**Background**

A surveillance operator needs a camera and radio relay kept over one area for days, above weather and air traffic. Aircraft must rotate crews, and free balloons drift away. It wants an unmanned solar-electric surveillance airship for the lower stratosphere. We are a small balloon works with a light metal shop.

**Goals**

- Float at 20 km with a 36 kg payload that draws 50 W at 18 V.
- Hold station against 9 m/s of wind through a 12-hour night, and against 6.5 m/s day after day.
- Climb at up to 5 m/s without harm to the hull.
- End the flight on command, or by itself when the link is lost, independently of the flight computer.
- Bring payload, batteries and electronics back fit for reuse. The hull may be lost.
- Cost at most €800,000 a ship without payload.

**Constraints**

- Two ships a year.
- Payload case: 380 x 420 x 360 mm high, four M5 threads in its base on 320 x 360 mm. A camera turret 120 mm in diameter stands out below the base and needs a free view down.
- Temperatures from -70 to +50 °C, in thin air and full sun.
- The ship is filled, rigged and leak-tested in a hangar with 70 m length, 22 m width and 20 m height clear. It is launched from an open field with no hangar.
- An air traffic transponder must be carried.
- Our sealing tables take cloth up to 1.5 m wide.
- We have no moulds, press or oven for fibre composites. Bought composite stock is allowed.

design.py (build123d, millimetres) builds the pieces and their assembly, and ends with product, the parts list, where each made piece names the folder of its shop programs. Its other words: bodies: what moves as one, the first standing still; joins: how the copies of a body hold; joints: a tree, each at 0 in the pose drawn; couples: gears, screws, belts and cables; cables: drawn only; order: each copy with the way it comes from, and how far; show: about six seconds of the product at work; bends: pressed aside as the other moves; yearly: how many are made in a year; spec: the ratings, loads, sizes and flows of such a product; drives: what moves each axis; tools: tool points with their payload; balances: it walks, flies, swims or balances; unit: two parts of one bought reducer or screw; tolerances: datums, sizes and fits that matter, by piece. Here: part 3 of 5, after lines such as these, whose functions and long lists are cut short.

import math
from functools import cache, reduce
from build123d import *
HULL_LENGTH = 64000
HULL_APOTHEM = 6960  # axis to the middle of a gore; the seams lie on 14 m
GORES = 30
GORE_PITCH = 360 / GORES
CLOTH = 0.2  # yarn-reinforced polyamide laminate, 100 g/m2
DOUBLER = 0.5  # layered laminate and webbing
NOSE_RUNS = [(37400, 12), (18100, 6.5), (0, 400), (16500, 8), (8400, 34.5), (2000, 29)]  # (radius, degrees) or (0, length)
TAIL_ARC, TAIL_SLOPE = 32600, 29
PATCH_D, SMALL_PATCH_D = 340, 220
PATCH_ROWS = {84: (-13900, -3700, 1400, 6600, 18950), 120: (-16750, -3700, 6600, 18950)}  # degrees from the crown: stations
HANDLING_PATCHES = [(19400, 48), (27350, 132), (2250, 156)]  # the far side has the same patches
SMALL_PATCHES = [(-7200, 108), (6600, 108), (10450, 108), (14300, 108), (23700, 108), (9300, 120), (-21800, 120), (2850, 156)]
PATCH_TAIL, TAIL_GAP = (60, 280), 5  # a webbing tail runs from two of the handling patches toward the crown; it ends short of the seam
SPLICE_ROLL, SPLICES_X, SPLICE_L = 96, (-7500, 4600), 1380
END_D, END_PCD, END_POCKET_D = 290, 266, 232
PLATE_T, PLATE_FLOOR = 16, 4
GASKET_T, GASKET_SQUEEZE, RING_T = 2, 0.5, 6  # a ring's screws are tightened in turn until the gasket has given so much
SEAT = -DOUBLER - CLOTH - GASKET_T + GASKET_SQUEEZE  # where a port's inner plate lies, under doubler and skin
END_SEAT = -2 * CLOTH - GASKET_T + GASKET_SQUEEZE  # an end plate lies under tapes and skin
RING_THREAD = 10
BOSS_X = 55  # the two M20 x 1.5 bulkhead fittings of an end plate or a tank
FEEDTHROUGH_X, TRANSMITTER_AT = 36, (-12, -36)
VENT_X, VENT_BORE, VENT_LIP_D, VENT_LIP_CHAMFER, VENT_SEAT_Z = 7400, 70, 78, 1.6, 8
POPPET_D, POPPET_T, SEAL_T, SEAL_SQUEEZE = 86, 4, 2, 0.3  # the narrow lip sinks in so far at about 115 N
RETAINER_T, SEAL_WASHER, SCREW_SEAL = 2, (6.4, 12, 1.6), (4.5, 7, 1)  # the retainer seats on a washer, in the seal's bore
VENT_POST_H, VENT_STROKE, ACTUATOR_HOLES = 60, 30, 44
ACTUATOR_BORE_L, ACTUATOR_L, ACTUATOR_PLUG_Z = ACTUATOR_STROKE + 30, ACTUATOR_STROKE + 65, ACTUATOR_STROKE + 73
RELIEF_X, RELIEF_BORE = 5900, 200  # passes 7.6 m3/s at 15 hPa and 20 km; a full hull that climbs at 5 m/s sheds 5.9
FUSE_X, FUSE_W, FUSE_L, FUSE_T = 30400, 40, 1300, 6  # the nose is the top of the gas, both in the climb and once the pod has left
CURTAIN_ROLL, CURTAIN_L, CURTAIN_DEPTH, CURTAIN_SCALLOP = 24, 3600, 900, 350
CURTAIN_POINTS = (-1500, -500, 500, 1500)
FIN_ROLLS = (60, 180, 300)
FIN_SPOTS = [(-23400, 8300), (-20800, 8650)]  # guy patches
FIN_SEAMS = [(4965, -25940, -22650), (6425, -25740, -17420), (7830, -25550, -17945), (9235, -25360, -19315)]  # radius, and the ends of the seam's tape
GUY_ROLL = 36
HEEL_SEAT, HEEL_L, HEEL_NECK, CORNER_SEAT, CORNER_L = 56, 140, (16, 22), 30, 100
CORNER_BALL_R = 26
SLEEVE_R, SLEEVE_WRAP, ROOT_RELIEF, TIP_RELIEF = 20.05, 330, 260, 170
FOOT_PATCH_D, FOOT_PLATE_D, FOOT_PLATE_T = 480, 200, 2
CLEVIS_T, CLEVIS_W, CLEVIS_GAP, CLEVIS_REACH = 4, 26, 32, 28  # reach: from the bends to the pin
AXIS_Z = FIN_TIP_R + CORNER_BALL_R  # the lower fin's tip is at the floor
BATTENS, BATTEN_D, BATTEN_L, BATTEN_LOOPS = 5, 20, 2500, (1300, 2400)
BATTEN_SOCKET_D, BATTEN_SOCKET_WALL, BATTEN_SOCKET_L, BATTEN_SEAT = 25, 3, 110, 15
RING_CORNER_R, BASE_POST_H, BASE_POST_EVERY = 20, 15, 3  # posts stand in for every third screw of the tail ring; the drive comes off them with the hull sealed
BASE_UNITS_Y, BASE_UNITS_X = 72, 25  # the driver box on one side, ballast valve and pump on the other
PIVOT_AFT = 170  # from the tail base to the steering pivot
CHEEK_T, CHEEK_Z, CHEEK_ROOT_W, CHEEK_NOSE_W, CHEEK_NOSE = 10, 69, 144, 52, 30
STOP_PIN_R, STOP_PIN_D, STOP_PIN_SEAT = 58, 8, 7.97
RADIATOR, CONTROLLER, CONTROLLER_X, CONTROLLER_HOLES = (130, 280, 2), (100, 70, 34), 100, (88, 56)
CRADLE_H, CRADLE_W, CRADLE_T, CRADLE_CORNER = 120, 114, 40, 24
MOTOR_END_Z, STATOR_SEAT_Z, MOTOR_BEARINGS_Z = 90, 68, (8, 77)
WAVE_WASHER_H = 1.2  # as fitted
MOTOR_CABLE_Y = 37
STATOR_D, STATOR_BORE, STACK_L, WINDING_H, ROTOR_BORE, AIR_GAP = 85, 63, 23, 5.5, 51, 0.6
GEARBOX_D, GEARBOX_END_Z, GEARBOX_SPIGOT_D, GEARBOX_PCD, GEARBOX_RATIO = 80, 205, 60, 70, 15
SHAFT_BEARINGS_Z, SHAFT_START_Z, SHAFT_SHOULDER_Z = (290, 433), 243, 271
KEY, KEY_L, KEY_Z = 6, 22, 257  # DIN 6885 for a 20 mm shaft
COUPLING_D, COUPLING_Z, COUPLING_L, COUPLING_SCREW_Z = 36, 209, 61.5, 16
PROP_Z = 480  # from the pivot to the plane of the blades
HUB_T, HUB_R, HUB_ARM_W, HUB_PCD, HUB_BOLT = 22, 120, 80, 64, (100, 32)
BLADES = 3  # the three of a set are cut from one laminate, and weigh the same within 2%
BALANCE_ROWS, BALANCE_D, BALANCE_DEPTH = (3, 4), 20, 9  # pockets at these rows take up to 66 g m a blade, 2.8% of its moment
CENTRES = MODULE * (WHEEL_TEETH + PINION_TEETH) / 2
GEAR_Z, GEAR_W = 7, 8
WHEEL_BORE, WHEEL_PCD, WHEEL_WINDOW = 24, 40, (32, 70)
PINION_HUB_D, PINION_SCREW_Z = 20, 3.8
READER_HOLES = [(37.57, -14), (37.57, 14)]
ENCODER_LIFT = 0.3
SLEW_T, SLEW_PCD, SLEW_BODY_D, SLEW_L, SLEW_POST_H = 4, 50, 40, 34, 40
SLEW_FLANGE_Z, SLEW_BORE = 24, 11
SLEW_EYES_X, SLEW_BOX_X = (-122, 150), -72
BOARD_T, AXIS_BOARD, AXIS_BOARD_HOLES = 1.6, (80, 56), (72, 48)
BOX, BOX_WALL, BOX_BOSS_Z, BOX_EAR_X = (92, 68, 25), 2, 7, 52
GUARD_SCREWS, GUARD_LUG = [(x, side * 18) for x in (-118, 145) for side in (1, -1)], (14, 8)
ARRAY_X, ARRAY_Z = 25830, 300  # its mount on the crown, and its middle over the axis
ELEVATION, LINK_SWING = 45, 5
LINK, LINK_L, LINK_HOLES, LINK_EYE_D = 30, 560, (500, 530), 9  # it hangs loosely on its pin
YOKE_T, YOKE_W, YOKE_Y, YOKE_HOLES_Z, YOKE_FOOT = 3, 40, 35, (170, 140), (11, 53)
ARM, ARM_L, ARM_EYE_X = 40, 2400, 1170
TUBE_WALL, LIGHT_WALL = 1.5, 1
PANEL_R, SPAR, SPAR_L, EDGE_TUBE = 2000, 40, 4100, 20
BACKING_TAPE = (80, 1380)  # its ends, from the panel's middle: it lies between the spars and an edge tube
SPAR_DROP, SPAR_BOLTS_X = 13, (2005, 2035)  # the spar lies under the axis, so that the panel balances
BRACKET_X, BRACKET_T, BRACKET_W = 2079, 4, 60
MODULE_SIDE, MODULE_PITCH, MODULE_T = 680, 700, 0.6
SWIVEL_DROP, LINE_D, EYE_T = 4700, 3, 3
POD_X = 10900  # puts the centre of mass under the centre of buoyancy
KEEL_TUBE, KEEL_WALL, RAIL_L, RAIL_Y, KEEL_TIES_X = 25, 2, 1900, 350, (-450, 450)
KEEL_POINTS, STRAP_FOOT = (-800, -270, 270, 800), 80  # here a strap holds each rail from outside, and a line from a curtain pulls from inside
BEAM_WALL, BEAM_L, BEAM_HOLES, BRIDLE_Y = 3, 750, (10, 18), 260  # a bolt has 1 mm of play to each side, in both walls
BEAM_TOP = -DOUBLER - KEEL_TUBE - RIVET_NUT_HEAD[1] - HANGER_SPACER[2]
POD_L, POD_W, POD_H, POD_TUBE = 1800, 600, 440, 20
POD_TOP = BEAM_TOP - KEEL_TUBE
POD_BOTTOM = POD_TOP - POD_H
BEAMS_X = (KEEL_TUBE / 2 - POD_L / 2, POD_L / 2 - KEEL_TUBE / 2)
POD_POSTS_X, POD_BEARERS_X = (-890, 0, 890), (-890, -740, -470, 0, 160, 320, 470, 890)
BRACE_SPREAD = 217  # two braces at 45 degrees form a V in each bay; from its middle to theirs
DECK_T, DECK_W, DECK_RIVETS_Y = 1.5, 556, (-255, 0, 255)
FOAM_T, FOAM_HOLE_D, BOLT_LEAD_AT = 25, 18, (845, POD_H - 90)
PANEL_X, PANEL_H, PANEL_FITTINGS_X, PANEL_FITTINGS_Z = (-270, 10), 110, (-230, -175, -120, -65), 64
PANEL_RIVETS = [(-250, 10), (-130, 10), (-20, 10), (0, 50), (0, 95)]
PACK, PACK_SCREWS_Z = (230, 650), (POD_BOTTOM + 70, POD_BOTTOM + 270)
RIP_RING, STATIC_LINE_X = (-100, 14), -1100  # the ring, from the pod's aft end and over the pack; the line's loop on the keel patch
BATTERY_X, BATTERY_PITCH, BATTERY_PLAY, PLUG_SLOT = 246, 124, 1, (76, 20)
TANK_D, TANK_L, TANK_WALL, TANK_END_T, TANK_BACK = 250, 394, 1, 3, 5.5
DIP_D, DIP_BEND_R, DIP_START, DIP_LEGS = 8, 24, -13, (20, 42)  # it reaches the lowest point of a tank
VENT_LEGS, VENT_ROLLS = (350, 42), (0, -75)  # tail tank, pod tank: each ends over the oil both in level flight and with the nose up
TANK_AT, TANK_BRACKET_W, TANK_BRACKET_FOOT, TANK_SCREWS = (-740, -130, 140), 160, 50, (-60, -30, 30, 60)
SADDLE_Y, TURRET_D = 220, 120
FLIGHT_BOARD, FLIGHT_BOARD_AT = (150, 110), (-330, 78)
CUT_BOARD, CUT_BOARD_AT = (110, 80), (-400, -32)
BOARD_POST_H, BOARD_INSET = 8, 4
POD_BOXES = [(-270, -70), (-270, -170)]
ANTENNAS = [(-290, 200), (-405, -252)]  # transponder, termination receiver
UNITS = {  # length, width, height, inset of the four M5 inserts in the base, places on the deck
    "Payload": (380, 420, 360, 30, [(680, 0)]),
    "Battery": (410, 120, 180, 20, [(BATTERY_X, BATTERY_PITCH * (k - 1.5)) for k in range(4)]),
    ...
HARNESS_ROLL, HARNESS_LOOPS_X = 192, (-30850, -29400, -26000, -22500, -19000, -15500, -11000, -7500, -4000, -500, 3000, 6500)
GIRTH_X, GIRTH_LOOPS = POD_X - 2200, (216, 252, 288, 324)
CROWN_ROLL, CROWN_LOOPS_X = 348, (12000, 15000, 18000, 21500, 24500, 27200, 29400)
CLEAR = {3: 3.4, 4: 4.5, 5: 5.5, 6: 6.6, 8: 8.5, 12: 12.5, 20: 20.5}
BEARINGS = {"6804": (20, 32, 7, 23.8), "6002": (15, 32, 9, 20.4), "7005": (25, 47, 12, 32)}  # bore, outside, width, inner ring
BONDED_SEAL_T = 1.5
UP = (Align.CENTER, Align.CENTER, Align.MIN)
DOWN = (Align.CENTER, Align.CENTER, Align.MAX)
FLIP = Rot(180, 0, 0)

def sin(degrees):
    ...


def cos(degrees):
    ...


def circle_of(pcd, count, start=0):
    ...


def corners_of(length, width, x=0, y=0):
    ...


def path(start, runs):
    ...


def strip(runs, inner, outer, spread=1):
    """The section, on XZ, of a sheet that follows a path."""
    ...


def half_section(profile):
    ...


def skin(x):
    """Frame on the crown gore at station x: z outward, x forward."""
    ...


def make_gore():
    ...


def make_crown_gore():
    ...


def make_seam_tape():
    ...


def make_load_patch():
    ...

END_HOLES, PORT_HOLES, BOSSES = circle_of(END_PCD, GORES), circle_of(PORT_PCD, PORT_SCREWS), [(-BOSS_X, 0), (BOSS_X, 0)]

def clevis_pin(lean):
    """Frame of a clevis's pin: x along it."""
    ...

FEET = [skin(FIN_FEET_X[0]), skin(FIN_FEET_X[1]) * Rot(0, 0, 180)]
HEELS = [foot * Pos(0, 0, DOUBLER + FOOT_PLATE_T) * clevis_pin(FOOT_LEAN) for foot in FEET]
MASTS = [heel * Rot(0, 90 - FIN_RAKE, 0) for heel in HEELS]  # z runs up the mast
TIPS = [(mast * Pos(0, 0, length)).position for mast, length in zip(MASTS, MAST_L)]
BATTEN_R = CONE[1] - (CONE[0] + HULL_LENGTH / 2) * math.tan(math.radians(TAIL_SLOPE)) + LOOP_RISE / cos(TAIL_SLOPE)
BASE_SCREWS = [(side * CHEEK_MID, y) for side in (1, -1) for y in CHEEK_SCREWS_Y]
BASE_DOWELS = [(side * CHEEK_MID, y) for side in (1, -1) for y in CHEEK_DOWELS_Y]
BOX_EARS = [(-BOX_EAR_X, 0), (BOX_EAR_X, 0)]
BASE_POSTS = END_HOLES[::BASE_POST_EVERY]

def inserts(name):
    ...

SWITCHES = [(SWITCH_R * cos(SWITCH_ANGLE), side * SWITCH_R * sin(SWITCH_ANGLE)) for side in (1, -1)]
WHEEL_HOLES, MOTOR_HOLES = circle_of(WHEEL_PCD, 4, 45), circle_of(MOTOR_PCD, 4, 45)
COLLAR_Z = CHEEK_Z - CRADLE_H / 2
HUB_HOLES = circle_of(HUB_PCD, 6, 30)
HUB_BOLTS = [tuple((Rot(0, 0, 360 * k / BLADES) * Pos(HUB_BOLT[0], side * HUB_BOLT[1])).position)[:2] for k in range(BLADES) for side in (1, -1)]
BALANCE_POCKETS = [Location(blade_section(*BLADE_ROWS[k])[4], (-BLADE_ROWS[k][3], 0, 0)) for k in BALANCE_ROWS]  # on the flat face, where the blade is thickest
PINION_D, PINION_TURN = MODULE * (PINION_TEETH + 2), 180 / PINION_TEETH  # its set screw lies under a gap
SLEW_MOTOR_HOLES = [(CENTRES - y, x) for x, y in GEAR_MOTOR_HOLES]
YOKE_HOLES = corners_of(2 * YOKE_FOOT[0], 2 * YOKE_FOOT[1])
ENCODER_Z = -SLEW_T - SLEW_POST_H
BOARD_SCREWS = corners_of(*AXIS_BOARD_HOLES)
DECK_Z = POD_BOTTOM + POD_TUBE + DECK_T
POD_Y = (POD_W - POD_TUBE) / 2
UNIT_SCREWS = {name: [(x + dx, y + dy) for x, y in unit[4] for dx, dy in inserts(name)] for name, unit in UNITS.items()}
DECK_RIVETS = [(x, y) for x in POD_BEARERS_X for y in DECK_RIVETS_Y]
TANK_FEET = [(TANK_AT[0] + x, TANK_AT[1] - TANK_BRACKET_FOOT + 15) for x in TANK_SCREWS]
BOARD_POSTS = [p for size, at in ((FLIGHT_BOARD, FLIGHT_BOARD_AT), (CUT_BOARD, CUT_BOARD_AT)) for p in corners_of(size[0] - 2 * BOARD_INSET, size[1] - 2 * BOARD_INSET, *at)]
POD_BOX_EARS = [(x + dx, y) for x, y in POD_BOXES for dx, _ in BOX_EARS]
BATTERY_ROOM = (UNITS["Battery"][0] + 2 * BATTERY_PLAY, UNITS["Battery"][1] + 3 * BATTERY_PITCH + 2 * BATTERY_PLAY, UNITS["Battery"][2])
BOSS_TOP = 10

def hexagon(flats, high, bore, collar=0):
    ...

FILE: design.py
@cache
def make_dowel(d, length):
    with BuildPart() as pin:
        revolve(half_section([(0, 0), (d, 0, 0.5), (d, length, 0.5), (0, length)]), Axis.Z)
    return pin.part


@cache
def make_key():
    with BuildPart() as key:
        with BuildSketch():
            SlotOverall(KEY_L, KEY)
        extrude(amount=KEY)
    return key.part


@cache
def make_inner_ring(size):
    bore, _, width, race = BEARINGS[size]
    with BuildPart() as ring:
        revolve(half_section([(bore, 0, 0.3), (race, 0), (race, width), (bore, width, 0.3)]), Axis.Z)
    return ring.part


@cache
def make_outer_ring(size):
    _, outside, width, race = BEARINGS[size]
    with BuildPart() as ring:
        revolve(half_section([(race + 0.1, 0, 0.3), (outside, 0, 0.3), (outside, width, 0.3), (race + 0.1, width, 0.3)]), Axis.Z)
    return ring.part


@cache
def make_stator():
    with BuildPart() as stack:
        revolve(half_section([(STATOR_BORE, 0), (STATOR_D, 0, 0.3), (STATOR_D, STACK_L, 0.3), (STATOR_BORE, STACK_L)]), Axis.Z)
        with PolarLocations(STATOR_BORE / 2, 18):  # slot mouths between the teeth
            Box(2.4, 1.2, STACK_L, align=UP, mode=Mode.SUBTRACT)
    return stack.part


@cache
def make_windings():
    outer, inner = STATOR_D - 4.4, STATOR_BORE + 2.6
    with BuildPart() as windings:
        for foot, top in ((0, -WINDING_H), (STACK_L, STACK_L + WINDING_H)):
            revolve(half_section([(inner, foot), (outer, foot), (outer, top, 1.6), (inner, top, 1.6)]), Axis.Z)
        with Locations((0, 0, -WINDING_H), (0, 0, STACK_L + WINDING_H)):
            with PolarLocations((outer + inner) / 4, 18):  # between the coils
                Box(10, 1, 1.5 * WINDING_H, mode=Mode.SUBTRACT)
    return windings.part


@cache
def make_hall_board():
    with BuildPart() as hall:
        with BuildSketch(Plane.XY.offset(STACK_L + WINDING_H)):
            Circle(STATOR_D / 2 - 4)
            Circle(STATOR_BORE / 2 + 0.4, mode=Mode.SUBTRACT)
            Rectangle(STATOR_D, STATOR_D, align=(Align.CENTER, Align.MIN), mode=Mode.SUBTRACT)
        extrude(amount=1.2)
    return hall.part


@cache
def make_rotor():
    outer = STATOR_BORE - 2 * AIR_GAP
    with BuildPart() as rotor:
        revolve(half_section([(ROTOR_BORE, -2, 0.4), (outer, -2), (outer, STACK_L + 2), (ROTOR_BORE, STACK_L + 2, 0.4)]), Axis.Z)
        with PolarLocations(outer / 2, 20):  # between the magnets
            Box(6, 0.5, 3 * STACK_L, mode=Mode.SUBTRACT)
    return rotor.part


@cache
def make_gearbox_case():
    a, b = MOTOR_END_Z, GEARBOX_END_Z
    with BuildPart() as case:
        with BuildSketch(Plane.XY.offset(a)):
            RectangleRounded(90, 90, 9)
            with Locations(*MOTOR_HOLES):
                Circle(CLEAR[5] / 2, mode=Mode.SUBTRACT)
        extrude(amount=12)
        revolve(half_section([(0, a), (GEARBOX_D, a), (GEARBOX_D, b, 0.5), (GEARBOX_SPIGOT_D, b), (GEARBOX_SPIGOT_D, b + 3, 0.5), (0, b + 3)]), Axis.Z)
        room = [(0, a), (GEARBOX_SPIGOT_D, a), (GEARBOX_SPIGOT_D, a + 3.5), (30.1, a + 3.5), (30.1, a + 33), (56.1, a + 33), (56.1, b - 30), (20.1, b - 30), (20.1, b + 3), (0, b + 3)]
        revolve(half_section(room), Axis.Z, mode=Mode.SUBTRACT)
        with Locations(*[(x, y, b) for x, y in circle_of(GEARBOX_PCD, 4, 45)]):
            Hole(3, 12)
        with Locations(Location((-9.5, 0, a + 20), (-90, 0, 0))):  # reaches the clamp screw of the input
            Cylinder(3, GEARBOX_D, align=UP, mode=Mode.SUBTRACT)
    return case.part


@cache
def make_gearbox_input():
    a = MOTOR_END_Z
    with BuildPart() as hub:
        revolve(half_section([(14, a + 5, 0.4), (30, a + 5), (30, a + 33.1), (40, a + 33.1), (40, a + 52), (0, a + 52), (0, a + 30), (14, a + 30)]), Axis.Z)
        with Locations((0, 0, a)):
            Box(20, 1.2, 28, align=(Align.MAX, Align.CENTER, Align.MIN), mode=Mode.SUBTRACT)  # the clamp's slit
    return hub.part


@cache
def make_gearbox_output():
    a, b = MOTOR_END_Z, GEARBOX_END_Z
    with BuildPart() as shaft:
        revolve(half_section([(0, a + 52.1), (56, a + 52.1), (56, b - 30.1), (20, b - 30.1), (20, b + 36, 0.8), (0, b + 36)]), Axis.Z)
        with BuildSketch(Plane((6.5, 0, b + 20), x_dir=(0, 0, 1), z_dir=(1, 0, 0))):
            SlotOverall(28, KEY)
        extrude(amount=KEY)
    return shaft.part


@cache
def make_encoder_reader():
    with BuildPart() as reader:
        with BuildSketch():
            with Locations((33.07, 0)):
                RectangleRounded(25, 35, 1.5)
            with Locations(*READER_HOLES):
                SlotCenterToCenter(2, CLEAR[3], mode=Mode.SUBTRACT)
        extrude(amount=10)
        with BuildSketch(Plane.XY.offset(10)):
            with Locations(*READER_HOLES):
                SlotCenterToCenter(2, 5.8)
        extrude(amount=-3.2, mode=Mode.SUBTRACT)
        with Locations(Location((45, 0, 5), (0, 90, 0))):
            Cylinder(3.4, 4.6, align=UP)
    return reader.part


@cache
def make_encoder_ring():
    with BuildPart() as ring:
        revolve(half_section([(15, 0, 0.4), (40.74, 0), (40.74, 10), (27, 10), (27, 18, 0.5), (15, 18)]), Axis.Z)
        with Locations(Location((0, 0, 14), (0, 90, 0)), Location((0, 0, 14), (-90, 0, 0))):
            Cylinder(2, 27, align=UP, mode=Mode.SUBTRACT)
    return ring.part


@cache
def make_limit_switch():
    with BuildPart() as switch:
        revolve(half_section([(0, 0), (8, 0, 0.3), (8, 26), (6, 26), (6, 30), (0, 30)]), Axis.Z)
    return switch.part


@cache
def make_motor_controller():
    length, width, high = CONTROLLER
    with BuildPart() as case:
        with BuildSketch():
            RectangleRounded(length, width, 4)
            with Locations(*corners_of(*CONTROLLER_HOLES)):
                Circle(CLEAR[4] / 2, mode=Mode.SUBTRACT)
        extrude(amount=4)
        with BuildSketch():
            RectangleRounded(length - 24, width, 4)
        extrude(amount=high)
        with Locations((0, 0, high / 2)):  # sockets: supply and bus on one side, phases and Hall sensors on the other
            with GridLocations(36, 0, 2, 1):
                Cylinder(8, width + 30, rotation=(90, 0, 0))
    return case.part


@cache
def make_vent_actuator():
    with BuildPart() as case:
        with BuildSketch():
            SlotCenterToCenter(ACTUATOR_HOLES, 16, rotation=90)
            with GridLocations(0, ACTUATOR_HOLES, 1, 2):
                Circle(CLEAR[4] / 2, mode=Mode.SUBTRACT)
        extrude(amount=4)
        revolve(half_section([(8.1, 0), (28, 0), (28, ACTUATOR_L, 2), (10, ACTUATOR_L), (10, ACTUATOR_PLUG_Z), (0, ACTUATOR_PLUG_Z), (0, ACTUATOR_BORE_L), (8.1, ACTUATOR_BORE_L)]), Axis.Z)
        Hole(4.05, ACTUATOR_BORE_L)
    return case.part


POPPET_Z = VENT_SEAT_Z - SEAL_SQUEEZE + SEAL_T
RETAINER_Z = POPPET_Z - SEAL_WASHER[2] - RETAINER_T
BRIDGE_Z = RING_T + VENT_POST_H
ROD_L = BRIDGE_Z + POPPET_T + ACTUATOR_BORE_L - VENT_STROKE - POPPET_Z - POPPET_T


@cache
def make_vent_rod():
    with BuildPart() as rod:
        revolve(half_section([(4, 0), (8, 0), (8, ROD_L), (0, ROD_L), (0, 10), (4, 10)]), Axis.Z)
    return rod.part


@cache
def make_termination_fuse():
    """It follows the curve of the nose."""
    radius = NOSE_RUNS[4][0]
    with BuildPart() as fuse:
        extrude(strip(path((0, 0, 0), [(radius, math.degrees(FUSE_L / radius))]), 0, FUSE_T), amount=FUSE_W / 2, both=True)
        Box(80, FUSE_W, 20, align=(Align.MIN, Align.CENTER, Align.MIN))  # the igniter
    return fuse.part


@cache
def make_relief_valve():
    """Its flange lies inside the skin; a spring in the can on the spider draws the dished poppet down on its seat."""
    with BuildPart() as valve:
        revolve(half_section([(RELIEF_BORE, -PLATE_T, 3), (END_D, -PLATE_T, 3), (END_D, 0, 1), (RELIEF_BORE + 8, 0), (RELIEF_BORE + 8, 22), (RELIEF_BORE + 24, 22), (RELIEF_BORE + 24, 26, 1.5),
                              (RELIEF_BORE - 20, 30), (40, 40), (0, 40), (0, 37), (40, 37), (RELIEF_BORE - 20, 27), (RELIEF_BORE, 22)]), Axis.Z)
        revolve(half_section([(0, -90), (50, -90, 10), (50, -4), (12, -4), (12, 38), (0, 38)]), Axis.Z)
        with Locations((0, 0, -12)):
            with PolarLocations(0, 3):
                Box(RELIEF_BORE / 2 + 2, 6, 8, align=(Align.MIN, Align.CENTER, Align.MIN))
        with Locations(*END_HOLES):
            Cylinder(2.5, RING_THREAD, align=DOWN, mode=Mode.SUBTRACT)
    return valve.part


@cache
def make_bulkhead(head_d, head_h, stem_d):
    """A fitting for a 20.5 hole, with M20 x 1.5 behind its flange."""
    with BuildPart() as fitting:
        revolve(half_section([(0, -22), (20, -22, 0.8), (20, 0), (28, 0), (28, 4, 0.5), (stem_d, 4), (stem_d, head_h - 10), (head_d, head_h - 10), (head_d, head_h, 2), (0, head_h)]), Axis.Z)
    return fitting.part


@cache
def make_socket():
    with BuildPart() as socket:
        revolve(half_section([(0, -22), (20, -22, 0.8), (20, 0), (28, 0), (28, 4, 0.5), (20, 4), (20, 14), (16, 14), (16, 2), (0, 2)]), Axis.Z)
    return socket.part


@cache
def make_plug():
    with BuildPart() as plug:
        revolve(half_section([(0, 2), (15.9, 2), (15.9, 14), (25, 14, 1), (25, 28, 1), (20, 28), (20, 46), (13, 56), (0, 56)]), Axis.Z)
    return plug.part


@cache
def make_tube_fitting():
    with BuildPart() as fitting:
        add(hexagon(17, 8, 6, 22))
        Cylinder(6, 8, align=DOWN)
        Hole(3)
    return fitting.part


@cache
def make_tank_vent():
    with BuildPart() as valve:
        add(make_tube_fitting())
        with Locations((0, 0, 20)):
            Cylinder(8.5, 4, align=UP)  # the sintered filter
    return valve.part


@cache
def make_unit(name):
    """A cased unit that is screwed to the deck from below, with its plugs on top."""
    length, width, high, _, _ = UNITS[name]
    with BuildPart() as unit:
        with BuildSketch():
            RectangleRounded(length, width, 3 + high / 20)
        extrude(amount=high)
        chamfer(unit.edges().group_by(Axis.Z)[-1], 1 + high / 60)
        with Locations(*inserts(name)):
            Cylinder(2.5, 10, align=UP, mode=Mode.SUBTRACT)
        with Locations(*[(x, y, high) for x, y in plugs(name)]):
            Cylinder(5, 10, align=UP)
        if name.startswith("Ballast"):
            with Locations(*[(x, y, high) for x, y in ports(name)]):
                Cylinder(6, 10, align=UP)
        if name == "Payload":  # the camera's turret
            Cylinder(TURRET_D / 2, 50, align=DOWN)
            with Locations((0, 0, -50)):
                Sphere(TURRET_D / 2 - 6)
        if name in ("Solar charger", "DC converter"):
            with Locations((12, 0, high)):
                with GridLocations(0, 10, 1, width // 10 - 1):
                    Box(length - 40, 2, 10, align=UP)
    return unit.part


def plugs(name):
    length, width = UNITS[name][:2]
    rows = (-1, 1) if name == "Contactor" else (-1,)  # battery minus, coil and sensor, battery plus; charging, converter, motor
    return [(row * (length / 2 - 14), side * min(width / 4, 25)) for row in rows for side in (-1, 0, 1) if side or width > 55]


def ports(name):
    """Inlet and outlet; a shut valve holds only the pressure at its inlet."""
    length, width = UNITS[name][:2]
    return [(length / 2 - 11, side * min(width / 4, 25)) for side in (-1, 1)]


@cache
def make_antenna():
    with BuildPart() as antenna:
        revolve(half_section([(0, -18), (8, -18), (8, -11), (12, -11, 0.8), (12, 0), (20, 0), (20, 50, 2), (7, 50), (5, 120), (0, 120)]), Axis.Z)
    return antenna.part


PACK_INSERTS = [(side * POD_Y, z) for side in (1, -1) for z in PACK_SCREWS_Z]


@cache
def make_parachute_pack():
    """Its insulated backboard, on x = 0, closes the pod's aft end. The static line draws the ring on top, and after it the canopy."""
    with BuildPart() as pack:
        with Locations((0, 0, BEAM_TOP)):
            Box(*PACK, POD_H + 2 * FOAM_T, align=(Align.MAX, Align.CENTER, Align.MAX))
        fillet(pack.faces().sort_by(Axis.X)[0].edges(), 70)
        with BuildSketch(Plane.XZ):
            with Locations((RIP_RING[0], BEAM_TOP + RIP_RING[1])):
                Circle(RIP_RING[1] + 2)
                Circle(RIP_RING[1] - 3, mode=Mode.SUBTRACT)
        extrude(amount=2.5, both=True)
        with Locations(*[Location((0, y, z), (0, 90, 0)) for y, z in PACK_INSERTS]):
            Hole(2.5, 14)
    return pack.part


@cache
def make_solar_module():
    with BuildPart() as module:
        Box(MODULE_SIDE, MODULE_SIDE, MODULE_T, align=UP)
    return module.part


@cache
def make_swivel():
    with BuildPart() as swivel:
        with BuildSketch(Plane.XZ):
            with Locations((0, -12)):
                SlotCenterToCenter(24, 16, rotation=90)
            Circle(CLEAR[5] / 2, mode=Mode.SUBTRACT)
        extrude(amount=3, both=True)
        revolve(half_section([(0, -22), (20, -22, 2), (20, -60, 2), (8, -60), (8, -75), (0, -75)]), Axis.Z)
    return swivel.part


def rigging_line(*eyes):
    """An aramid line between two flat eyes, each a frame with z along its screw."""
    ends = []
    with BuildPart() as line:
        for eye, other in zip(eyes, eyes[::-1]):
            way = Plane(eye).to_local_coords(other.position)
            frame = eye * Rot(0, 0, math.degrees(math.atan2(way.Y, way.X)))
            with BuildSketch(Plane(frame)):
                with Locations((8, 0)):
                    SlotCenterToCenter(16, 12)
                Circle(CLEAR[5] / 2, mode=Mode.SUBTRACT)
            extrude(amount=EYE_T)
            ends.append((frame * Pos(16, 0, EYE_T / 2 + 0.5)).position)
        with BuildSketch(Plane(ends[0], z_dir=ends[1] - ends[0])):
            Circle(LINE_D / 2)
        extrude(amount=(ends[1] - ends[0]).length)
    return line.part


@cache
def make_upper_line():
    return rigging_line(CORNER_DRIVE * Pos(SLEW_EYES_X[0], 0), ARM_EYE)


@cache
def make_lower_line():
    return rigging_line(CORNER_DRIVE * Pos(SLEW_EYES_X[1], 0), SWIVEL_EYE)


# ================================================================ frames
def gore(roll):
    return Location((0, 0, AXIS_Z), (roll, 0, 0))


def on_skin(x, roll):
    return gore(roll) * skin(x)


def in_skin(x, roll):
    """Inside the hull, with z inward."""
    return on_skin(x, roll) * Pos(0, 0, -CLOTH) * FLIP


def at(frames, points=((0, 0),), z=0, turn=Location()):
    """A place at each point, in each frame."""
    return [frame * Pos(*p) * Pos(0, 0, z) * turn for frame in (frames if isinstance(frames, list) else [frames]) for p in points]


ALONG_X, ALONG_Y, QUARTER, HALF_TURN = Rot(0, 90, 0), Rot(-90, 0, 0), Rot(0, 0, 90), Rot(0, 0, 180)
NOSE = Location((HULL_LENGTH / 2, 0, AXIS_Z), (0, 90, 0))
TAIL = Location((-HULL_LENGTH / 2, 0, AXIS_Z), (0, -90, 0))  # z aft, x up
BASE = TAIL * Pos(0, 0, RING_T + BASE_POST_H)
VENT, MOUNT, RELIEF = (on_skin(x, 0) * Pos(0, 0, DOUBLER) for x in (VENT_X, ARRAY_X, RELIEF_X))  # on their doublers
FUSE = on_skin(FUSE_X, 0)
FINS = [gore(roll) for roll in FIN_ROLLS]
FIN_FEET = [fin * foot for fin in FINS for foot in FEET]
FIN_PINS = [fin * heel * ALONG_X for fin in FINS for heel in HEELS]
BATTEN_ROLLS = [360 * k / BATTENS for k in range(BATTENS)]
BATTEN_AXES = [gore(roll) * Location((-HULL_LENGTH / 2, 0, BATTEN_R), (0, 90 - TAIL_SLOPE, 0)) for roll in BATTEN_ROLLS]
BATTEN_LOOPS_X = [-HULL_LENGTH / 2 + s * cos(TAIL_SLOPE) for s in BATTEN_LOOPS]

PIVOT = Pos((BASE * Pos(0, 0, RING_T + PIVOT_AFT)).position)
UPPER_CHEEK, LOWER_CHEEK = PIVOT * Pos(0, 0, CHEEK_Z), PIVOT * FLIP * Pos(0, 0, CHEEK_Z)
CONTROLLER_AT = LOWER_CHEEK * Pos(CONTROLLER_X, 0, CHEEK_T + RADIATOR[2])
DRIVE = PIVOT * Rot(0, -90, 0)
STATOR = DRIVE * Pos(0, 0, STATOR_SEAT_Z) * Rot(0, 180, 0)
HUB = DRIVE * Pos(0, 0, PROP_Z)
BLADE_ROOTS = [HUB * Rot(0, 0, 360 * k / BLADES) for k in range(BLADES)]

LINK_CLEVIS = MOUNT * Pos(FEEDTHROUGH_X / 2, 0, SEAT - PLATE_T) * FLIP * QUARTER
LINK_PIN = Pos((LINK_CLEVIS * clevis_pin(0)).position)
ARRAY = Pos(LINK_PIN.position.X, 0, AXIS_Z + ARRAY_Z)
AZIMUTH = LINK_PIN * Pos(0, 0, -LINK_HOLES[0] - YOKE_HOLES_Z[0]) * FLIP  # in the frame of a slow axis, z points to its output and x to its pinion
ARM_AT = Pos(AZIMUTH.position) * Pos(0, 0, -SLEW_FLANGE_Z - ARM / 2)
CORNER_DRIVE = Location((BRACKET_X + SLEW_FLANGE_Z, 0, 0), (0, -90, 0)) * HALF_TURN
ARM_EYE = Pos(ARM_EYE_X, ARM / 2, ARM_AT.position.Z - ARRAY.position.Z) * ALONG_Y
SWIVEL_EYE = Pos(0, 3, -SWIVEL_DROP) * ALONG_Y
SIDES = [ARRAY, ARRAY * HALF_TURN]
ELEVATE, IDLE = (side * CORNER_DRIVE for side in SIDES)
STEER = UPPER_CHEEK * Pos(0, 0, CHEEK_T - SLEW_T) * FLIP
PANEL = ARRAY * Rot(ELEVATION, 0, 0)
FRAME = PANEL * Pos(0, 0, -SPAR_DROP)
SPAR_ENDS = [PANEL * turn * Location((BRACKET_X, 0, 0), (0, -90, 0)) * Rot(0, 0, -90) for turn in (Location(), HALF_TURN)]  # on the flanges, y square to the panel, out of its face
SLEWS = [AZIMUTH, ELEVATE, IDLE]
OUTPUTS = [AZIMUTH, *[end * Pos(0, 0, -SLEW_FLANGE_Z) * QUARTER for end in SPAR_ENDS]]
GEARED = [STEER, AZIMUTH, ELEVATE]
WHEELS = [STEER, *OUTPUTS[:2]]
PINIONS = at(GEARED, [(CENTRES, 0)])
GEAR_MOTORS = at(GEARED, [(CENTRES, 0)], -SLEW_T, QUARTER)
ENCODERS = [UPPER_CHEEK * Pos(0, 0, CHEEK_T), *at(GEARED[1:], z=ENCODER_Z, turn=FLIP)]
ENCODER_RINGS = at(ENCODERS, z=ENCODER_LIFT)

POD = Pos(POD_X, 0, AXIS_Z - HULL_APOTHEM)
DECK = POD * Pos(0, 0, DECK_Z)
SIDE_WALLS = [POD * Pos(0, y, POD_BOTTOM) * Rot(90, 0, 0) for y in (-POD_W / 2, POD_W / 2 + DECK_T)]  # x forward, y up
OUTWARD = [(SIDE_WALLS[0] * Pos(0, 0, DECK_T), Location()), (SIDE_WALLS[1], FLIP)]
FITTINGS = [place for wall, turn in OUTWARD for place in at(wall, [(x, PANEL_FITTINGS_Z) for x in PANEL_FITTINGS_X], turn=turn)]
RIVETS = [*at(DECK, DECK_RIVETS), *[place for wall, turn in OUTWARD for place in at(wall, PANEL_RIVETS, turn=turn)]]
TANKS = [TAIL * Pos(0, 0, END_SEAT - PLATE_T), DECK * Pos(*TANK_AT) * Rot(90, 0, 0) * QUARTER]
NOSE_VALVES = at(NOSE, BOSSES, END_SEAT - PLATE_T + PLATE_FLOOR + BONDED_SEAL_T)
FEEDTHROUGH, TRANSMITTER = at(MOUNT, [(-FEEDTHROUGH_X, 0), TRANSMITTER_AT], SEAT + BONDED_SEAL_T)
BOXES = [BASE * Pos(0, BASE_UNITS_Y, RING_T), *at(SLEWS[:2], [(SLEW_BOX_X, 0)], -SLEW_T, FLIP * QUARTER), *at(DECK, POD_BOXES)]
TAIL_VALVE, TAIL_PUMP = (BASE * Pos(side * BASE_UNITS_X, -BASE_UNITS_Y, RING_T) * turn for side, turn in ((1, Location()), (-1, HALF_TURN)))
PIVOT_PINS = [*FIN_PINS, LINK_PIN * ALONG_Y]
LOAD_PATCHES = [(x, side * roll) for side in (1, -1) for x, roll in [*[(x, roll) for roll, row in PATCH_ROWS.items() for x in row], *HANDLING_PATCHES]]
GUY_PATCHES = [(x, roll + side * GUY_ROLL) for roll in FIN_ROLLS for x, _ in FIN_SPOTS for side in (1, -1)]
TAILED_PATCHES = [(x, side * roll) for side in (1, -1) for x, roll in HANDLING_PATCHES[:2]]

HULL_LOOPS = [*[(x, roll) for roll in BATTEN_ROLLS for x in BATTEN_LOOPS_X], *[(x, HARNESS_ROLL) for x in HARNESS_LOOPS_X], *[(x, CROWN_ROLL) for x in CROWN_LOOPS_X]]
FIN_FACES = [Pos(0, -SLEEVE_R - CLOTH, 0) * Rot(90, 0, 0), Pos(0, -SLEEVE_R, 0) * ALONG_Y]
FIN_PATCHES = [fin * Pos(x, 0, r) * face for fin in FINS for x, r in FIN_SPOTS for face in FIN_FACES]
FIN_STRIPS = [f"Fin strip {k + 1}" for k in range(len(FIN_SEAMS) + 1)]  # from the hull outward
FIN_TAPES = [f"Fin tape {k + 1}" for k in range(len(FIN_SEAMS))]
CURTAINS = [on_skin(POD_X, side * CURTAIN_ROLL) * Pos(0, 0, -CLOTH) * Rot(0, 0, side * 90) for side in (1, -1)]
STRAPS = [curtain * Pos(-CLOTH / 2, side * y, 10 - CURTAIN_DEPTH) for curtain, side in zip(CURTAINS, (-1, 1)) for y in CURTAIN_POINTS]  # near side first, each from aft
KEEL_PLACES = [(x, side * RAIL_Y) for side in (-1, 1) for x in KEEL_POINTS]
GUY_LOOPS = at([on_skin(*p) for p in GUY_PATCHES], z=DOUBLER, turn=QUARTER)
CORNER_HITCHES = [fin * Pos(tip) * Pos(0, side * CORNER_BALL_R) for fin in FINS for tip in TIPS for side in (-1, 1)]  # a guy is hitched round each tip corner, to each side
KEEL_LOOPS = at(POD, KEEL_PLACES, CLOTH + DOUBLER, QUARTER)
TETHER_LOOP, STATIC_LOOP = in_skin(ARRAY_X, 180) * Pos(0, 0, DOUBLER), POD * Pos(STATIC_LINE_X, 0, -DOUBLER) * FLIP
TOP_Z, BOTTOM_Z = POD_TOP - POD_TUBE / 2, POD_BOTTOM + POD_TUBE / 2
UPRIGHT = Rot(0, -90, 0)
HANGERS = [(x, side * RAIL_Y) for side in (-1, 1) for x in BEAMS_X]
BRIDLE_EYES = at(POD, [(x, side * BRIDLE_Y) for side in (-1, 1) for x in BEAMS_X], BEAM_TOP)
BATTERY_FLOOR = DECK * Pos(BATTERY_X, 0, FOAM_T)
BATTERY_MIDDLE = BATTERY_FLOOR * Pos(0, 0, BATTERY_ROOM[2] / 2)
ANTENNA_FEET = at(DECK, ANTENNAS, -DECK_T, FLIP)
YOKE_BOLTS = at(AZIMUTH, [(0, LINK / 2 + YOKE_T, -z) for z in YOKE_HOLES_Z], turn=ALONG_Y)
SPAR_BOLTS = at(SPAR_ENDS, [(SPAR / 2 + 0.1 + BRACKET_T, -SPAR_DROP, BRACKET_X - x) for x in SPAR_BOLTS_X], turn=ALONG_X)
EYE_BOLTS = at([ELEVATE, IDLE], [(x, 0) for x in SLEW_EYES_X], EYE_T)
ARM_BOLTS = [side * ARM_EYE * Pos(0, 0, EYE_T) for side in SIDES]
EDGE_MID = PANEL_R / 2 - EDGE_TUBE / 2 * sin(45)


def behind(bolts, grip):
    """Places on bolts, so far under their heads."""
    return at(bolts, z=-grip, turn=FLIP)


# Where each copy stands
AT = {
    "Crown gore": [gore(0)],
    "Gore": [gore(GORE_PITCH * k) for k in range(1, GORES)],
    "Seam tape": [gore(GORE_PITCH * (k + 0.5)) for k in range(GORES)],
    "Load patch": [on_skin(*p) for p in LOAD_PATCHES],
    "Patch loop": [on_skin(*p) * Pos(0, 0, DOUBLER) for p in LOAD_PATCHES],
    "Small patch": [on_skin(*p) for p in SMALL_PATCHES],
    "Patch tail": [on_skin(x, roll) * Pos(0, math.copysign(PATCH_D / 2 + TAIL_GAP + PATCH_TAIL[1] / 2, roll)) for x, roll in TAILED_PATCHES],
    "Splice tape": [on_skin(x, SPLICE_ROLL) for x in SPLICES_X],
    "Guy patch": [on_skin(*p) for p in GUY_PATCHES],
    "Hull loop": [*[on_skin(*p) * QUARTER for p in HULL_LOOPS], *[on_skin(GIRTH_X, roll) for roll in GIRTH_LOOPS]],
    "Keel patch": [on_skin(POD_X, 180), in_skin(POD_X, 180)],
    "Tether patch": [in_skin(ARRAY_X, 180)],
    "Curtain": CURTAINS,
    "Curtain strap": STRAPS,
    "Anchor loop": [*GUY_LOOPS, *KEEL_LOOPS, TETHER_LOOP, STATIC_LOOP],
    "End plate": at([NOSE, TAIL], z=END_SEAT),
    "End gasket": [*at([NOSE, TAIL], z=END_SEAT - GASKET_SQUEEZE), *at(RELIEF, z=SEAT - GASKET_SQUEEZE)],
    "Nose ring": [NOSE],
    "End screw": [*at(NOSE, END_HOLES, RING_T), *at(TAIL, [p for p in END_HOLES if p not in BASE_POSTS], RING_T), *at(RELIEF, END_HOLES, RING_T)],
    "Fill valve": NOSE_VALVES,
    "Relief valve": at(RELIEF, z=SEAT),
    "Relief ring": [RELIEF],
    "Relief doubler": at(RELIEF, z=-DOUBLER),
    "Port doubler": at([VENT, MOUNT], z=-DOUBLER),
    "Bonded seal": at([*NOSE_VALVES, FEEDTHROUGH, *at(TANKS, BOSSES), TRANSMITTER], z=-BONDED_SEAL_T),
    "Panel nut": [*behind(NOSE_VALVES, BONDED_SEAL_T + PLATE_FLOOR), *at(TANKS, BOSSES, PLATE_FLOOR), *behind(FITTINGS, DECK_T)],
    "Port gasket": at([VENT, MOUNT], z=SEAT - GASKET_SQUEEZE),
    "Port ring": [VENT, MOUNT],
    "Port screw": [*at(VENT, [p for k, p in enumerate(PORT_HOLES) if k % 4], RING_T), *at(MOUNT, PORT_HOLES, RING_T)],
    "Vent body": at(VENT, z=SEAT),
    "Vent post": at(VENT, PORT_HOLES[::4], RING_T),
    "Vent bridge": at(VENT, z=BRIDGE_Z),
    "Bridge screw": at(VENT, PORT_HOLES[::4], BRIDGE_Z + POPPET_T),
    "Vent actuator": at(VENT, z=BRIDGE_Z + POPPET_T),
    "Actuator screw": at(VENT, circle_of(ACTUATOR_HOLES, 2, 90), BRIDGE_Z + POPPET_T + 4),
    "Vent actuator rod": at(VENT, z=POPPET_Z + POPPET_T),
    "Poppet": at(VENT, z=POPPET_Z),
    "Poppet seal": at(VENT, z=POPPET_Z - SEAL_T),
    "Seal washer": at(VENT, z=RETAINER_Z + RETAINER_T),
    "Seal retainer": at(VENT, z=RETAINER_Z),
    "Screw seal": at(VENT, z=RETAINER_Z - SCREW_SEAL[2]),
    "Poppet screw": at(VENT, z=RETAINER_Z - SCREW_SEAL[2], turn=FLIP),
    "Termination fuse": [FUSE],

    "Foot patch": FIN_FEET,
    "Foot plate": at(FIN_FEET, z=DOUBLER),
    "Fin clevis": at(FIN_FEET, z=DOUBLER + FOOT_PLATE_T),
    "Pivot bush": FIN_PINS,
    "Pivot pin": at(PIVOT_PINS, z=CLEVIS_GAP / 2 + CLEVIS_T, turn=FLIP),
    "Pivot nut": at(PIVOT_PINS, z=CLEVIS_GAP / 2 + CLEVIS_T),
    "Mast heel": [fin * heel for fin in FINS for heel in HEELS],
    "Aft mast": at([fin * MASTS[0] for fin in FINS], z=HEEL_SEAT),
    "Fore mast": at([fin * MASTS[1] for fin in FINS], z=HEEL_SEAT),
    "Tip batten": at([fin * Pos(TIPS[0]) * ALONG_X for fin in FINS], z=CORNER_SEAT),
    "Aft corner": [fin * Pos(TIPS[0]) for fin in FINS],
    "Fore corner": [fin * Pos(TIPS[1]) * HALF_TURN for fin in FINS],
    **{name: FINS for name in FIN_STRIPS},
    **{name: [fin * Pos((start + end) / 2, 0, r) * FIN_FACES[0] for fin in FINS] for name, (r, start, end) in zip(FIN_TAPES, FIN_SEAMS)},
    "Fin patch": FIN_PATCHES,
    "Fin loop": at(FIN_PATCHES, z=DOUBLER, turn=QUARTER),

    "Tail ring": [TAIL],
    "Base post": at(TAIL, BASE_POSTS, RING_T),
    "Tail base": [BASE],
    "Base screw": at(BASE, BASE_POSTS, RING_T),
    "Batten socket": BATTEN_AXES,
    "Tail batten": at(BATTEN_AXES, z=BATTEN_SEAT),
    "Upper cheek": [UPPER_CHEEK],
    "Lower cheek": [LOWER_CHEEK],
    "Cheek screw": at(BASE, BASE_SCREWS, turn=FLIP),
    "Cheek dowel": at(BASE, BASE_DOWELS),
    "Stop pin": at(UPPER_CHEEK, [(STOP_PIN_R, 0)], CHEEK_T - 18),
    "Limit switch": at(UPPER_CHEEK, SWITCHES),
    "Switch nut": at(UPPER_CHEEK, SWITCHES, CHEEK_T),
    "Radiator": at(CONTROLLER_AT, z=-RADIATOR[2]),
    "Motor controller": [CONTROLLER_AT],
    "Controller screw": at(CONTROLLER_AT, corners_of(*CONTROLLER_HOLES), 4),
    "Pivot bearing inner ring": [UPPER_CHEEK, LOWER_CHEEK, *at(SLEWS, [(0, 0, -7), (0, 0, -SLEW_L)])],
    "Pivot bearing outer ring": [UPPER_CHEEK, LOWER_CHEEK, *at(SLEWS, [(0, 0, -7), (0, 0, -SLEW_L)])],
    "Trunnion": at([UPPER_CHEEK, LOWER_CHEEK], z=-COLLAR_Z),
    "Cradle": [DRIVE],
    "Motor housing": [DRIVE],
    "Motor screw": at(DRIVE, MOTOR_HOLES, -CRADLE_T / 2, FLIP),
    "Motor stator": [STATOR],
    "Motor windings": [STATOR],
    "Motor Hall board": [STATOR],
    "Motor rotor": [STATOR],
    "Rotor shaft": [DRIVE],
    "Motor bearing inner ring": at(DRIVE, [(0, 0, z) for z in MOTOR_BEARINGS_Z]),
    "Motor bearing outer ring": at(DRIVE, [(0, 0, z) for z in MOTOR_BEARINGS_Z]),
    "Wave washer": at(DRIVE, z=MOTOR_BEARINGS_Z[0] - WAVE_WASHER_H),
    "Gearbox case": [DRIVE],
    "Gearbox input": [DRIVE],
    "Gearbox output": [DRIVE],
    "Gearbox screw": at(DRIVE, MOTOR_HOLES, MOTOR_END_Z + 12),
    "Coupling": at(DRIVE, z=COUPLING_Z),
    "Coupling set screw": at(DRIVE, [(-18, 0)], COUPLING_Z + COUPLING_SCREW_Z, UPRIGHT),
    "Shaft key": at(DRIVE, [(6.5, 0)], KEY_Z, ALONG_X),
    "Shaft housing": [DRIVE],
    "Shaft housing screw": at(DRIVE, circle_of(GEARBOX_PCD, 4, 45), GEARBOX_END_Z + 10),
    "Propeller shaft": [DRIVE],
    "Shaft bearing inner ring": at(DRIVE, [(0, 0, z) for z in SHAFT_BEARINGS_Z]),
    "Shaft bearing outer ring": at(DRIVE, [(0, 0, z) for z in SHAFT_BEARINGS_Z]),
    "Bearing sleeve": [DRIVE],
    "Shaft lock nut": at(DRIVE, z=SHAFT_BEARINGS_Z[0], turn=FLIP),
    "Hub half": [HUB, HUB * FLIP],
    "Propeller blade": BLADE_ROOTS,
    "Balance plug": at([root * pocket for root in BLADE_ROOTS for pocket in BALANCE_POCKETS], z=-BALANCE_DEPTH),
    "Hub screw": at(HUB, HUB_HOLES, HUB_T),
    "Root bolt": at(HUB, HUB_BOLTS, HUB_T),
    "Root nut": at(HUB, HUB_BOLTS, -HUB_T, FLIP),
    "Hub cap": at(HUB, z=HUB_T),

    "Gear wheel": at(WHEELS, z=GEAR_Z),
    "Wheel screw": at(WHEELS, WHEEL_HOLES, GEAR_Z, FLIP),
    "Pinion": at(PINIONS, turn=Rot(0, 0, PINION_TURN)),
    "Pinion set screw": at(PINIONS, [(9, 0)], PINION_SCREW_Z, ALONG_X),
    "Gear motor case": GEAR_MOTORS,
    "Gear motor": GEAR_MOTORS,
    "Gear motor tags": GEAR_MOTORS,
    "Gear motor shaft": at(PINIONS, z=-SLEW_T),
    "Gear motor screw": at(GEARED, SLEW_MOTOR_HOLES),
    "Encoder reader": ENCODERS,
    "Encoder ring": ENCODER_RINGS,
    "Encoder set screw": [ring * Rot(0, 0, turn) * Pos(13.5, 0, 14) * ALONG_X for ring in ENCODER_RINGS for turn in (0, 90)],
    "Reader screw": at(ENCODERS, READER_HOLES, 6.8),
    "Reader post": at(SLEWS[:2], READER_HOLES, -SLEW_T, FLIP),
    "Slew plate": SLEWS,
    "Slew housing": SLEWS,
    "Slew housing screw": at(SLEWS, circle_of(SLEW_PCD, 4, 45)),
    "Slew shaft": OUTPUTS,
    "Slew lock nut": at(SLEWS, z=-SLEW_L, turn=FLIP),
    "Drive guard": SLEWS,
    "Guard screw": at(SLEWS, GUARD_SCREWS),
    "Motor grommet": at(DRIVE, [(0, MOTOR_CABLE_Y)], -CRADLE_T / 2, FLIP),
    "Arm grommet": at(OUTPUTS[0], z=SLEW_FLANGE_Z + ARM),
    "Bracket grommet": at(OUTPUTS[1], z=SLEW_FLANGE_Z + BRACKET_T),
    "Arm screw": at(OUTPUTS[0], circle_of(WHEEL_PCD, 2), SLEW_FLANGE_Z + TUBE_WALL),
    "Flange screw": at(OUTPUTS[1:], circle_of(WHEEL_PCD, 2), SLEW_FLANGE_Z + BRACKET_T),
    "Driver box": BOXES,
    "Driver lid": BOXES,
    "Axis board": at(BOXES, z=BOX_BOSS_Z),
    "Lid screw": at(BOXES, BOARD_SCREWS, BOX_BOSS_Z + BOARD_T + 2),
    "Box screw": at(BOXES, BOX_EARS, 3),

    "Array mount": at(MOUNT, z=SEAT),
    "Array feedthrough": [FEEDTHROUGH],
    "Array plug": [FEEDTHROUGH],
    "Pressure transmitter": [TRANSMITTER],
    "Link clevis": [LINK_CLEVIS],
    "Link arm": [LINK_PIN * ALONG_X],
    "Yoke leg": [AZIMUTH * Pos(0, 0, -SLEW_T) * FLIP * Rot(0, 0, turn) for turn in (90, -90)],
    "Yoke foot screw": at(AZIMUTH, YOKE_HOLES),
    "Yoke foot nut": behind(at(AZIMUTH, YOKE_HOLES), SLEW_T + YOKE_T),
    "Yoke bolt": YOKE_BOLTS,
    "Link spacer": behind(YOKE_BOLTS, YOKE_T + TUBE_WALL),
    "Yoke nut": behind(YOKE_BOLTS, LINK + 2 * YOKE_T),
    "Drive arm": [ARM_AT],
    "Upper line": SIDES,
    "Lower line": SIDES,
    "Arm bolt": ARM_BOLTS,
    "Arm spacer": behind(ARM_BOLTS, EYE_T + TUBE_WALL),
    "Arm nut": behind(ARM_BOLTS, ARM + EYE_T),
    "Eye screw": EYE_BOLTS,
    "Eye nut": behind(EYE_BOLTS, SLEW_T + EYE_T),
    "Swivel": at(ARRAY, z=-SWIVEL_DROP),
    "Swivel screw": at(ARRAY * SWIVEL_EYE, z=EYE_T),
    "Swivel nut": behind(ARRAY * SWIVEL_EYE, 6 + EYE_T),
    "Spar bracket": SPAR_ENDS,
    "Spar bolt": SPAR_BOLTS,
    "Spar spacer": behind(SPAR_BOLTS, BRACKET_T + 0.1 + TUBE_WALL),
    "Spar nut": behind(SPAR_BOLTS, SPAR + 0.2 + 2 * BRACKET_T),
    "Main spar": [FRAME],
    "Cross spar": [FRAME * Rot(0, 0, turn) for turn in (90, -90)],
    "Edge tube": [FRAME * Location((i * EDGE_MID, j * EDGE_MID, (SPAR - EDGE_TUBE) / 2), (0, 0, math.degrees(math.atan2(j, i)) - 90)) for i in (1, -1) for j in (1, -1)],
    "Tube plug": [*[ARM_AT * turn * Pos(ARM_L / 2, 0) * ALONG_X for turn in (Location(), HALF_TURN)], *[FRAME * Rot(0, 0, turn) * Pos(PANEL_R, 0) * ALONG_X for turn in (90, -90)]],
    "Array backing": at(FRAME * Rot(0, 0, 45), [(side * PANEL_R / math.sqrt(8), 0) for side in (1, -1)], SPAR / 2),
    "Backing tape": at(FRAME * Rot(0, 0, 45), [(0, side * sum(BACKING_TAPE) / 2) for side in (1, -1)], SPAR / 2 - CLOTH),
    "Solar module": at(FRAME * Rot(0, 0, 45), [(MODULE_PITCH * (1.5 - i), MODULE_PITCH * (j - 1.5)) for i in range(4) for j in range(4)], SPAR / 2 + DOUBLER),

    "Keel rail": at(POD, [(0, -RAIL_Y), (0, RAIL_Y)], -DOUBLER - KEEL_TUBE / 2),
    "Keel tie": at(POD, [(x, 0) for x in KEEL_TIES_X], -DOUBLER - KEEL_TUBE / 2, QUARTER),
    "Rail strap": at(POD, KEEL_PLACES, -DOUBLER, FLIP * QUARTER),
    "Rivet nut": at(POD, HANGERS, -DOUBLER - KEEL_TUBE, FLIP),
    "Hanger spacer": at(POD, HANGERS, BEAM_TOP),
    "Separation bolt": at(POD, HANGERS, BEAM_TOP - BEAM_WALL, FLIP),
    "Hanger beam": at(POD, [(x, 0) for x in BEAMS_X], BEAM_TOP - KEEL_TUBE / 2, QUARTER),
    "Beam plug": [POD * Pos(x, 0, BEAM_TOP - KEEL_TUBE / 2) * turn * Pos(0, BEAM_L / 2) * ALONG_Y for x in BEAMS_X for turn in (Location(), HALF_TURN)],
    "Bridle eye": BRIDLE_EYES,
    "Bridle nut": behind(BRIDLE_EYES, KEEL_TUBE),
    "Top longeron": at(POD, [(0, -POD_Y), (0, POD_Y)], TOP_Z),
    "Bottom longeron": [POD * Pos(0, side * POD_Y, BOTTOM_Z) * Rot(-side * 90, 0, 0) for side in (-1, 1)],
    "Pod tie": at(POD, [(POD_POSTS_X[1], 0)], TOP_Z, QUARTER),
    "Deck bearer": at(POD, [(x, 0) for x in POD_BEARERS_X], BOTTOM_Z, QUARTER),
    "Rear post": at(POD, [(POD_POSTS_X[0], side * POD_Y) for side in (-1, 1)], POD_BOTTOM + POD_TUBE, UPRIGHT),
    "Middle post": [POD * Pos(POD_POSTS_X[1], side * POD_Y, POD_BOTTOM + POD_TUBE) * Rot(0, 0, -side * 90) * UPRIGHT for side in (-1, 1)],
    "Front post": at(POD, [(POD_POSTS_X[2], side * POD_Y) for side in (-1, 1)], POD_BOTTOM + POD_TUBE, UPRIGHT),
    "Pod brace": [POD * Pos(bay / 2 + lean * BRACE_SPREAD, y, (TOP_Z + BOTTOM_Z) / 2) * Rot(0, 0, 90 - 90 * lean) * Rot(90, 0, 0) * Rot(0, 0, 45)
                  for y in (-POD_Y, POD_Y) for bay in POD_POSTS_X[::2] for lean in (1, -1)],
    "Deck": [DECK],
    "Service panel": SIDE_WALLS,
    "Rivet": RIVETS,
    "Rivet mandrel": RIVETS,
    "Stop button": FITTINGS[:1],
    "Safety plug": FITTINGS[1:2],
    "Ground socket": FITTINGS[2:3],
    "Dump outlet": FITTINGS[3:4],
    "Hose coupling": FITTINGS[4:5],
    "Harness socket": FITTINGS[5:],
    "Harness plug": FITTINGS[5:],
    **{name: at(DECK, unit[4], FOAM_T * (name == "Battery")) for name, unit in UNITS.items()},
    "Battery pad": at(BATTERY_FLOOR, z=-FOAM_T),
    "Battery spacer": at(DECK, UNIT_SCREWS["Battery"]),
    "Battery screw": at(DECK, UNIT_SCREWS["Battery"], -DECK_T, FLIP),
    "Battery side": [BATTERY_MIDDLE * turn * Pos(0, BATTERY_ROOM[1] / 2) * ALONG_Y for turn in (Location(), HALF_TURN)],
    "Battery end": [BATTERY_MIDDLE * Rot(0, 0, turn) * Pos(0, BATTERY_ROOM[0] / 2) * ALONG_Y for turn in (90, -90)],
    "Battery cover": at(BATTERY_FLOOR, z=BATTERY_ROOM[2]),
    "Tail ballast valve": [TAIL_VALVE],
    "Tail ballast pump": [TAIL_PUMP],
    "Tail unit screw": at([TAIL_VALVE, TAIL_PUMP], inserts("Ballast valve"), -RING_T, FLIP),
    "Unit screw": at(DECK, [p for name, places in UNIT_SCREWS.items() if name != "Battery" for p in places], -DECK_T, FLIP),
    "Antenna": ANTENNA_FEET[:1],
    "Command antenna": ANTENNA_FEET[1:],
    "Antenna nut": at(DECK, ANTENNAS),
    "Clinch nut": at(DECK, POD_BOX_EARS, -DECK_T, FLIP),
    "Board standoff": at(DECK, BOARD_POSTS, -DECK_T),
    "Flight board": at(DECK, [FLIGHT_BOARD_AT], BOARD_POST_H - DECK_T),
    "Termination board": at(DECK, [CUT_BOARD_AT], BOARD_POST_H - DECK_T),
    "Board screw": at(DECK, BOARD_POSTS, BOARD_POST_H - DECK_T + BOARD_T),
    "Tank head": at(TANKS, z=-TANK_BACK - TANK_END_T),
    "Tank shell": at(TANKS, z=-TANK_BACK - TANK_END_T - TANK_L / 2, turn=QUARTER * Rot(90, 0, 0) * Rot(0, 180, 0)),
    "Tank end": at(TANKS, z=-TANK_BACK - 2 * TANK_END_T - TANK_L),
    "Tank boss": at(TANKS, BOSSES),
    "Dip tube": [tank * HALF_TURN * Pos(BOSS_X, 0, DIP_START) for tank in TANKS],
    "Vent tube": [tank * Pos(BOSS_X, 0, DIP_START) * Rot(0, 0, roll) for tank, roll in zip(TANKS, VENT_ROLLS)],
    "Tank fitting": at(TANKS, BOSSES[:1], BOSS_TOP),
    "Tank vent": at(TANKS, BOSSES[1:], BOSS_TOP),
    "Tank bracket": at(DECK, [TANK_AT[:2]], turn=Rot(0, 0, -90)),
    "Bracket screw": at(DECK, TANK_FEET, PLATE_FLOOR),
    "Bracket nut": at(DECK, TANK_FEET, -DECK_T, FLIP),
    "Tank saddle": at(DECK, [(TANK_AT[0], SADDLE_Y)], turn=Rot(90, 0, 0)),
    "Parachute pack": at(POD, [(-POD_L / 2, 0)]),
    "Pack screw": at(POD, [(TUBE_WALL - POD_L / 2, y, z) for y, z in PACK_INSERTS], turn=ALONG_X),
    "Side foam": [POD * Pos(0, y, POD_BOTTOM) * Rot(90, 0, 0) for y in (-POD_W / 2, POD_W / 2 + FOAM_T)],
    "Front foam": [POD * Pos(POD_L / 2, 0, POD_BOTTOM) * QUARTER * Rot(90, 0, 0)],
    "Floor foam": at(POD, z=POD_BOTTOM - FOAM_T),
    "Lid foam": at(POD, z=POD_TOP),
}

if __name__ == "__main__":
    assembly = Compound(children=[
        *[place * make_crown_gore() for place in AT["Crown gore"]],  # Crown gore
        *[place * make_gore() for place in AT["Gore"]],  # Gore
        *[place * make_seam_tape() for place in AT["Seam tape"]],  # Seam tape
        *[place * make_load_patch() for place in AT["Load patch"]],  # Load patch
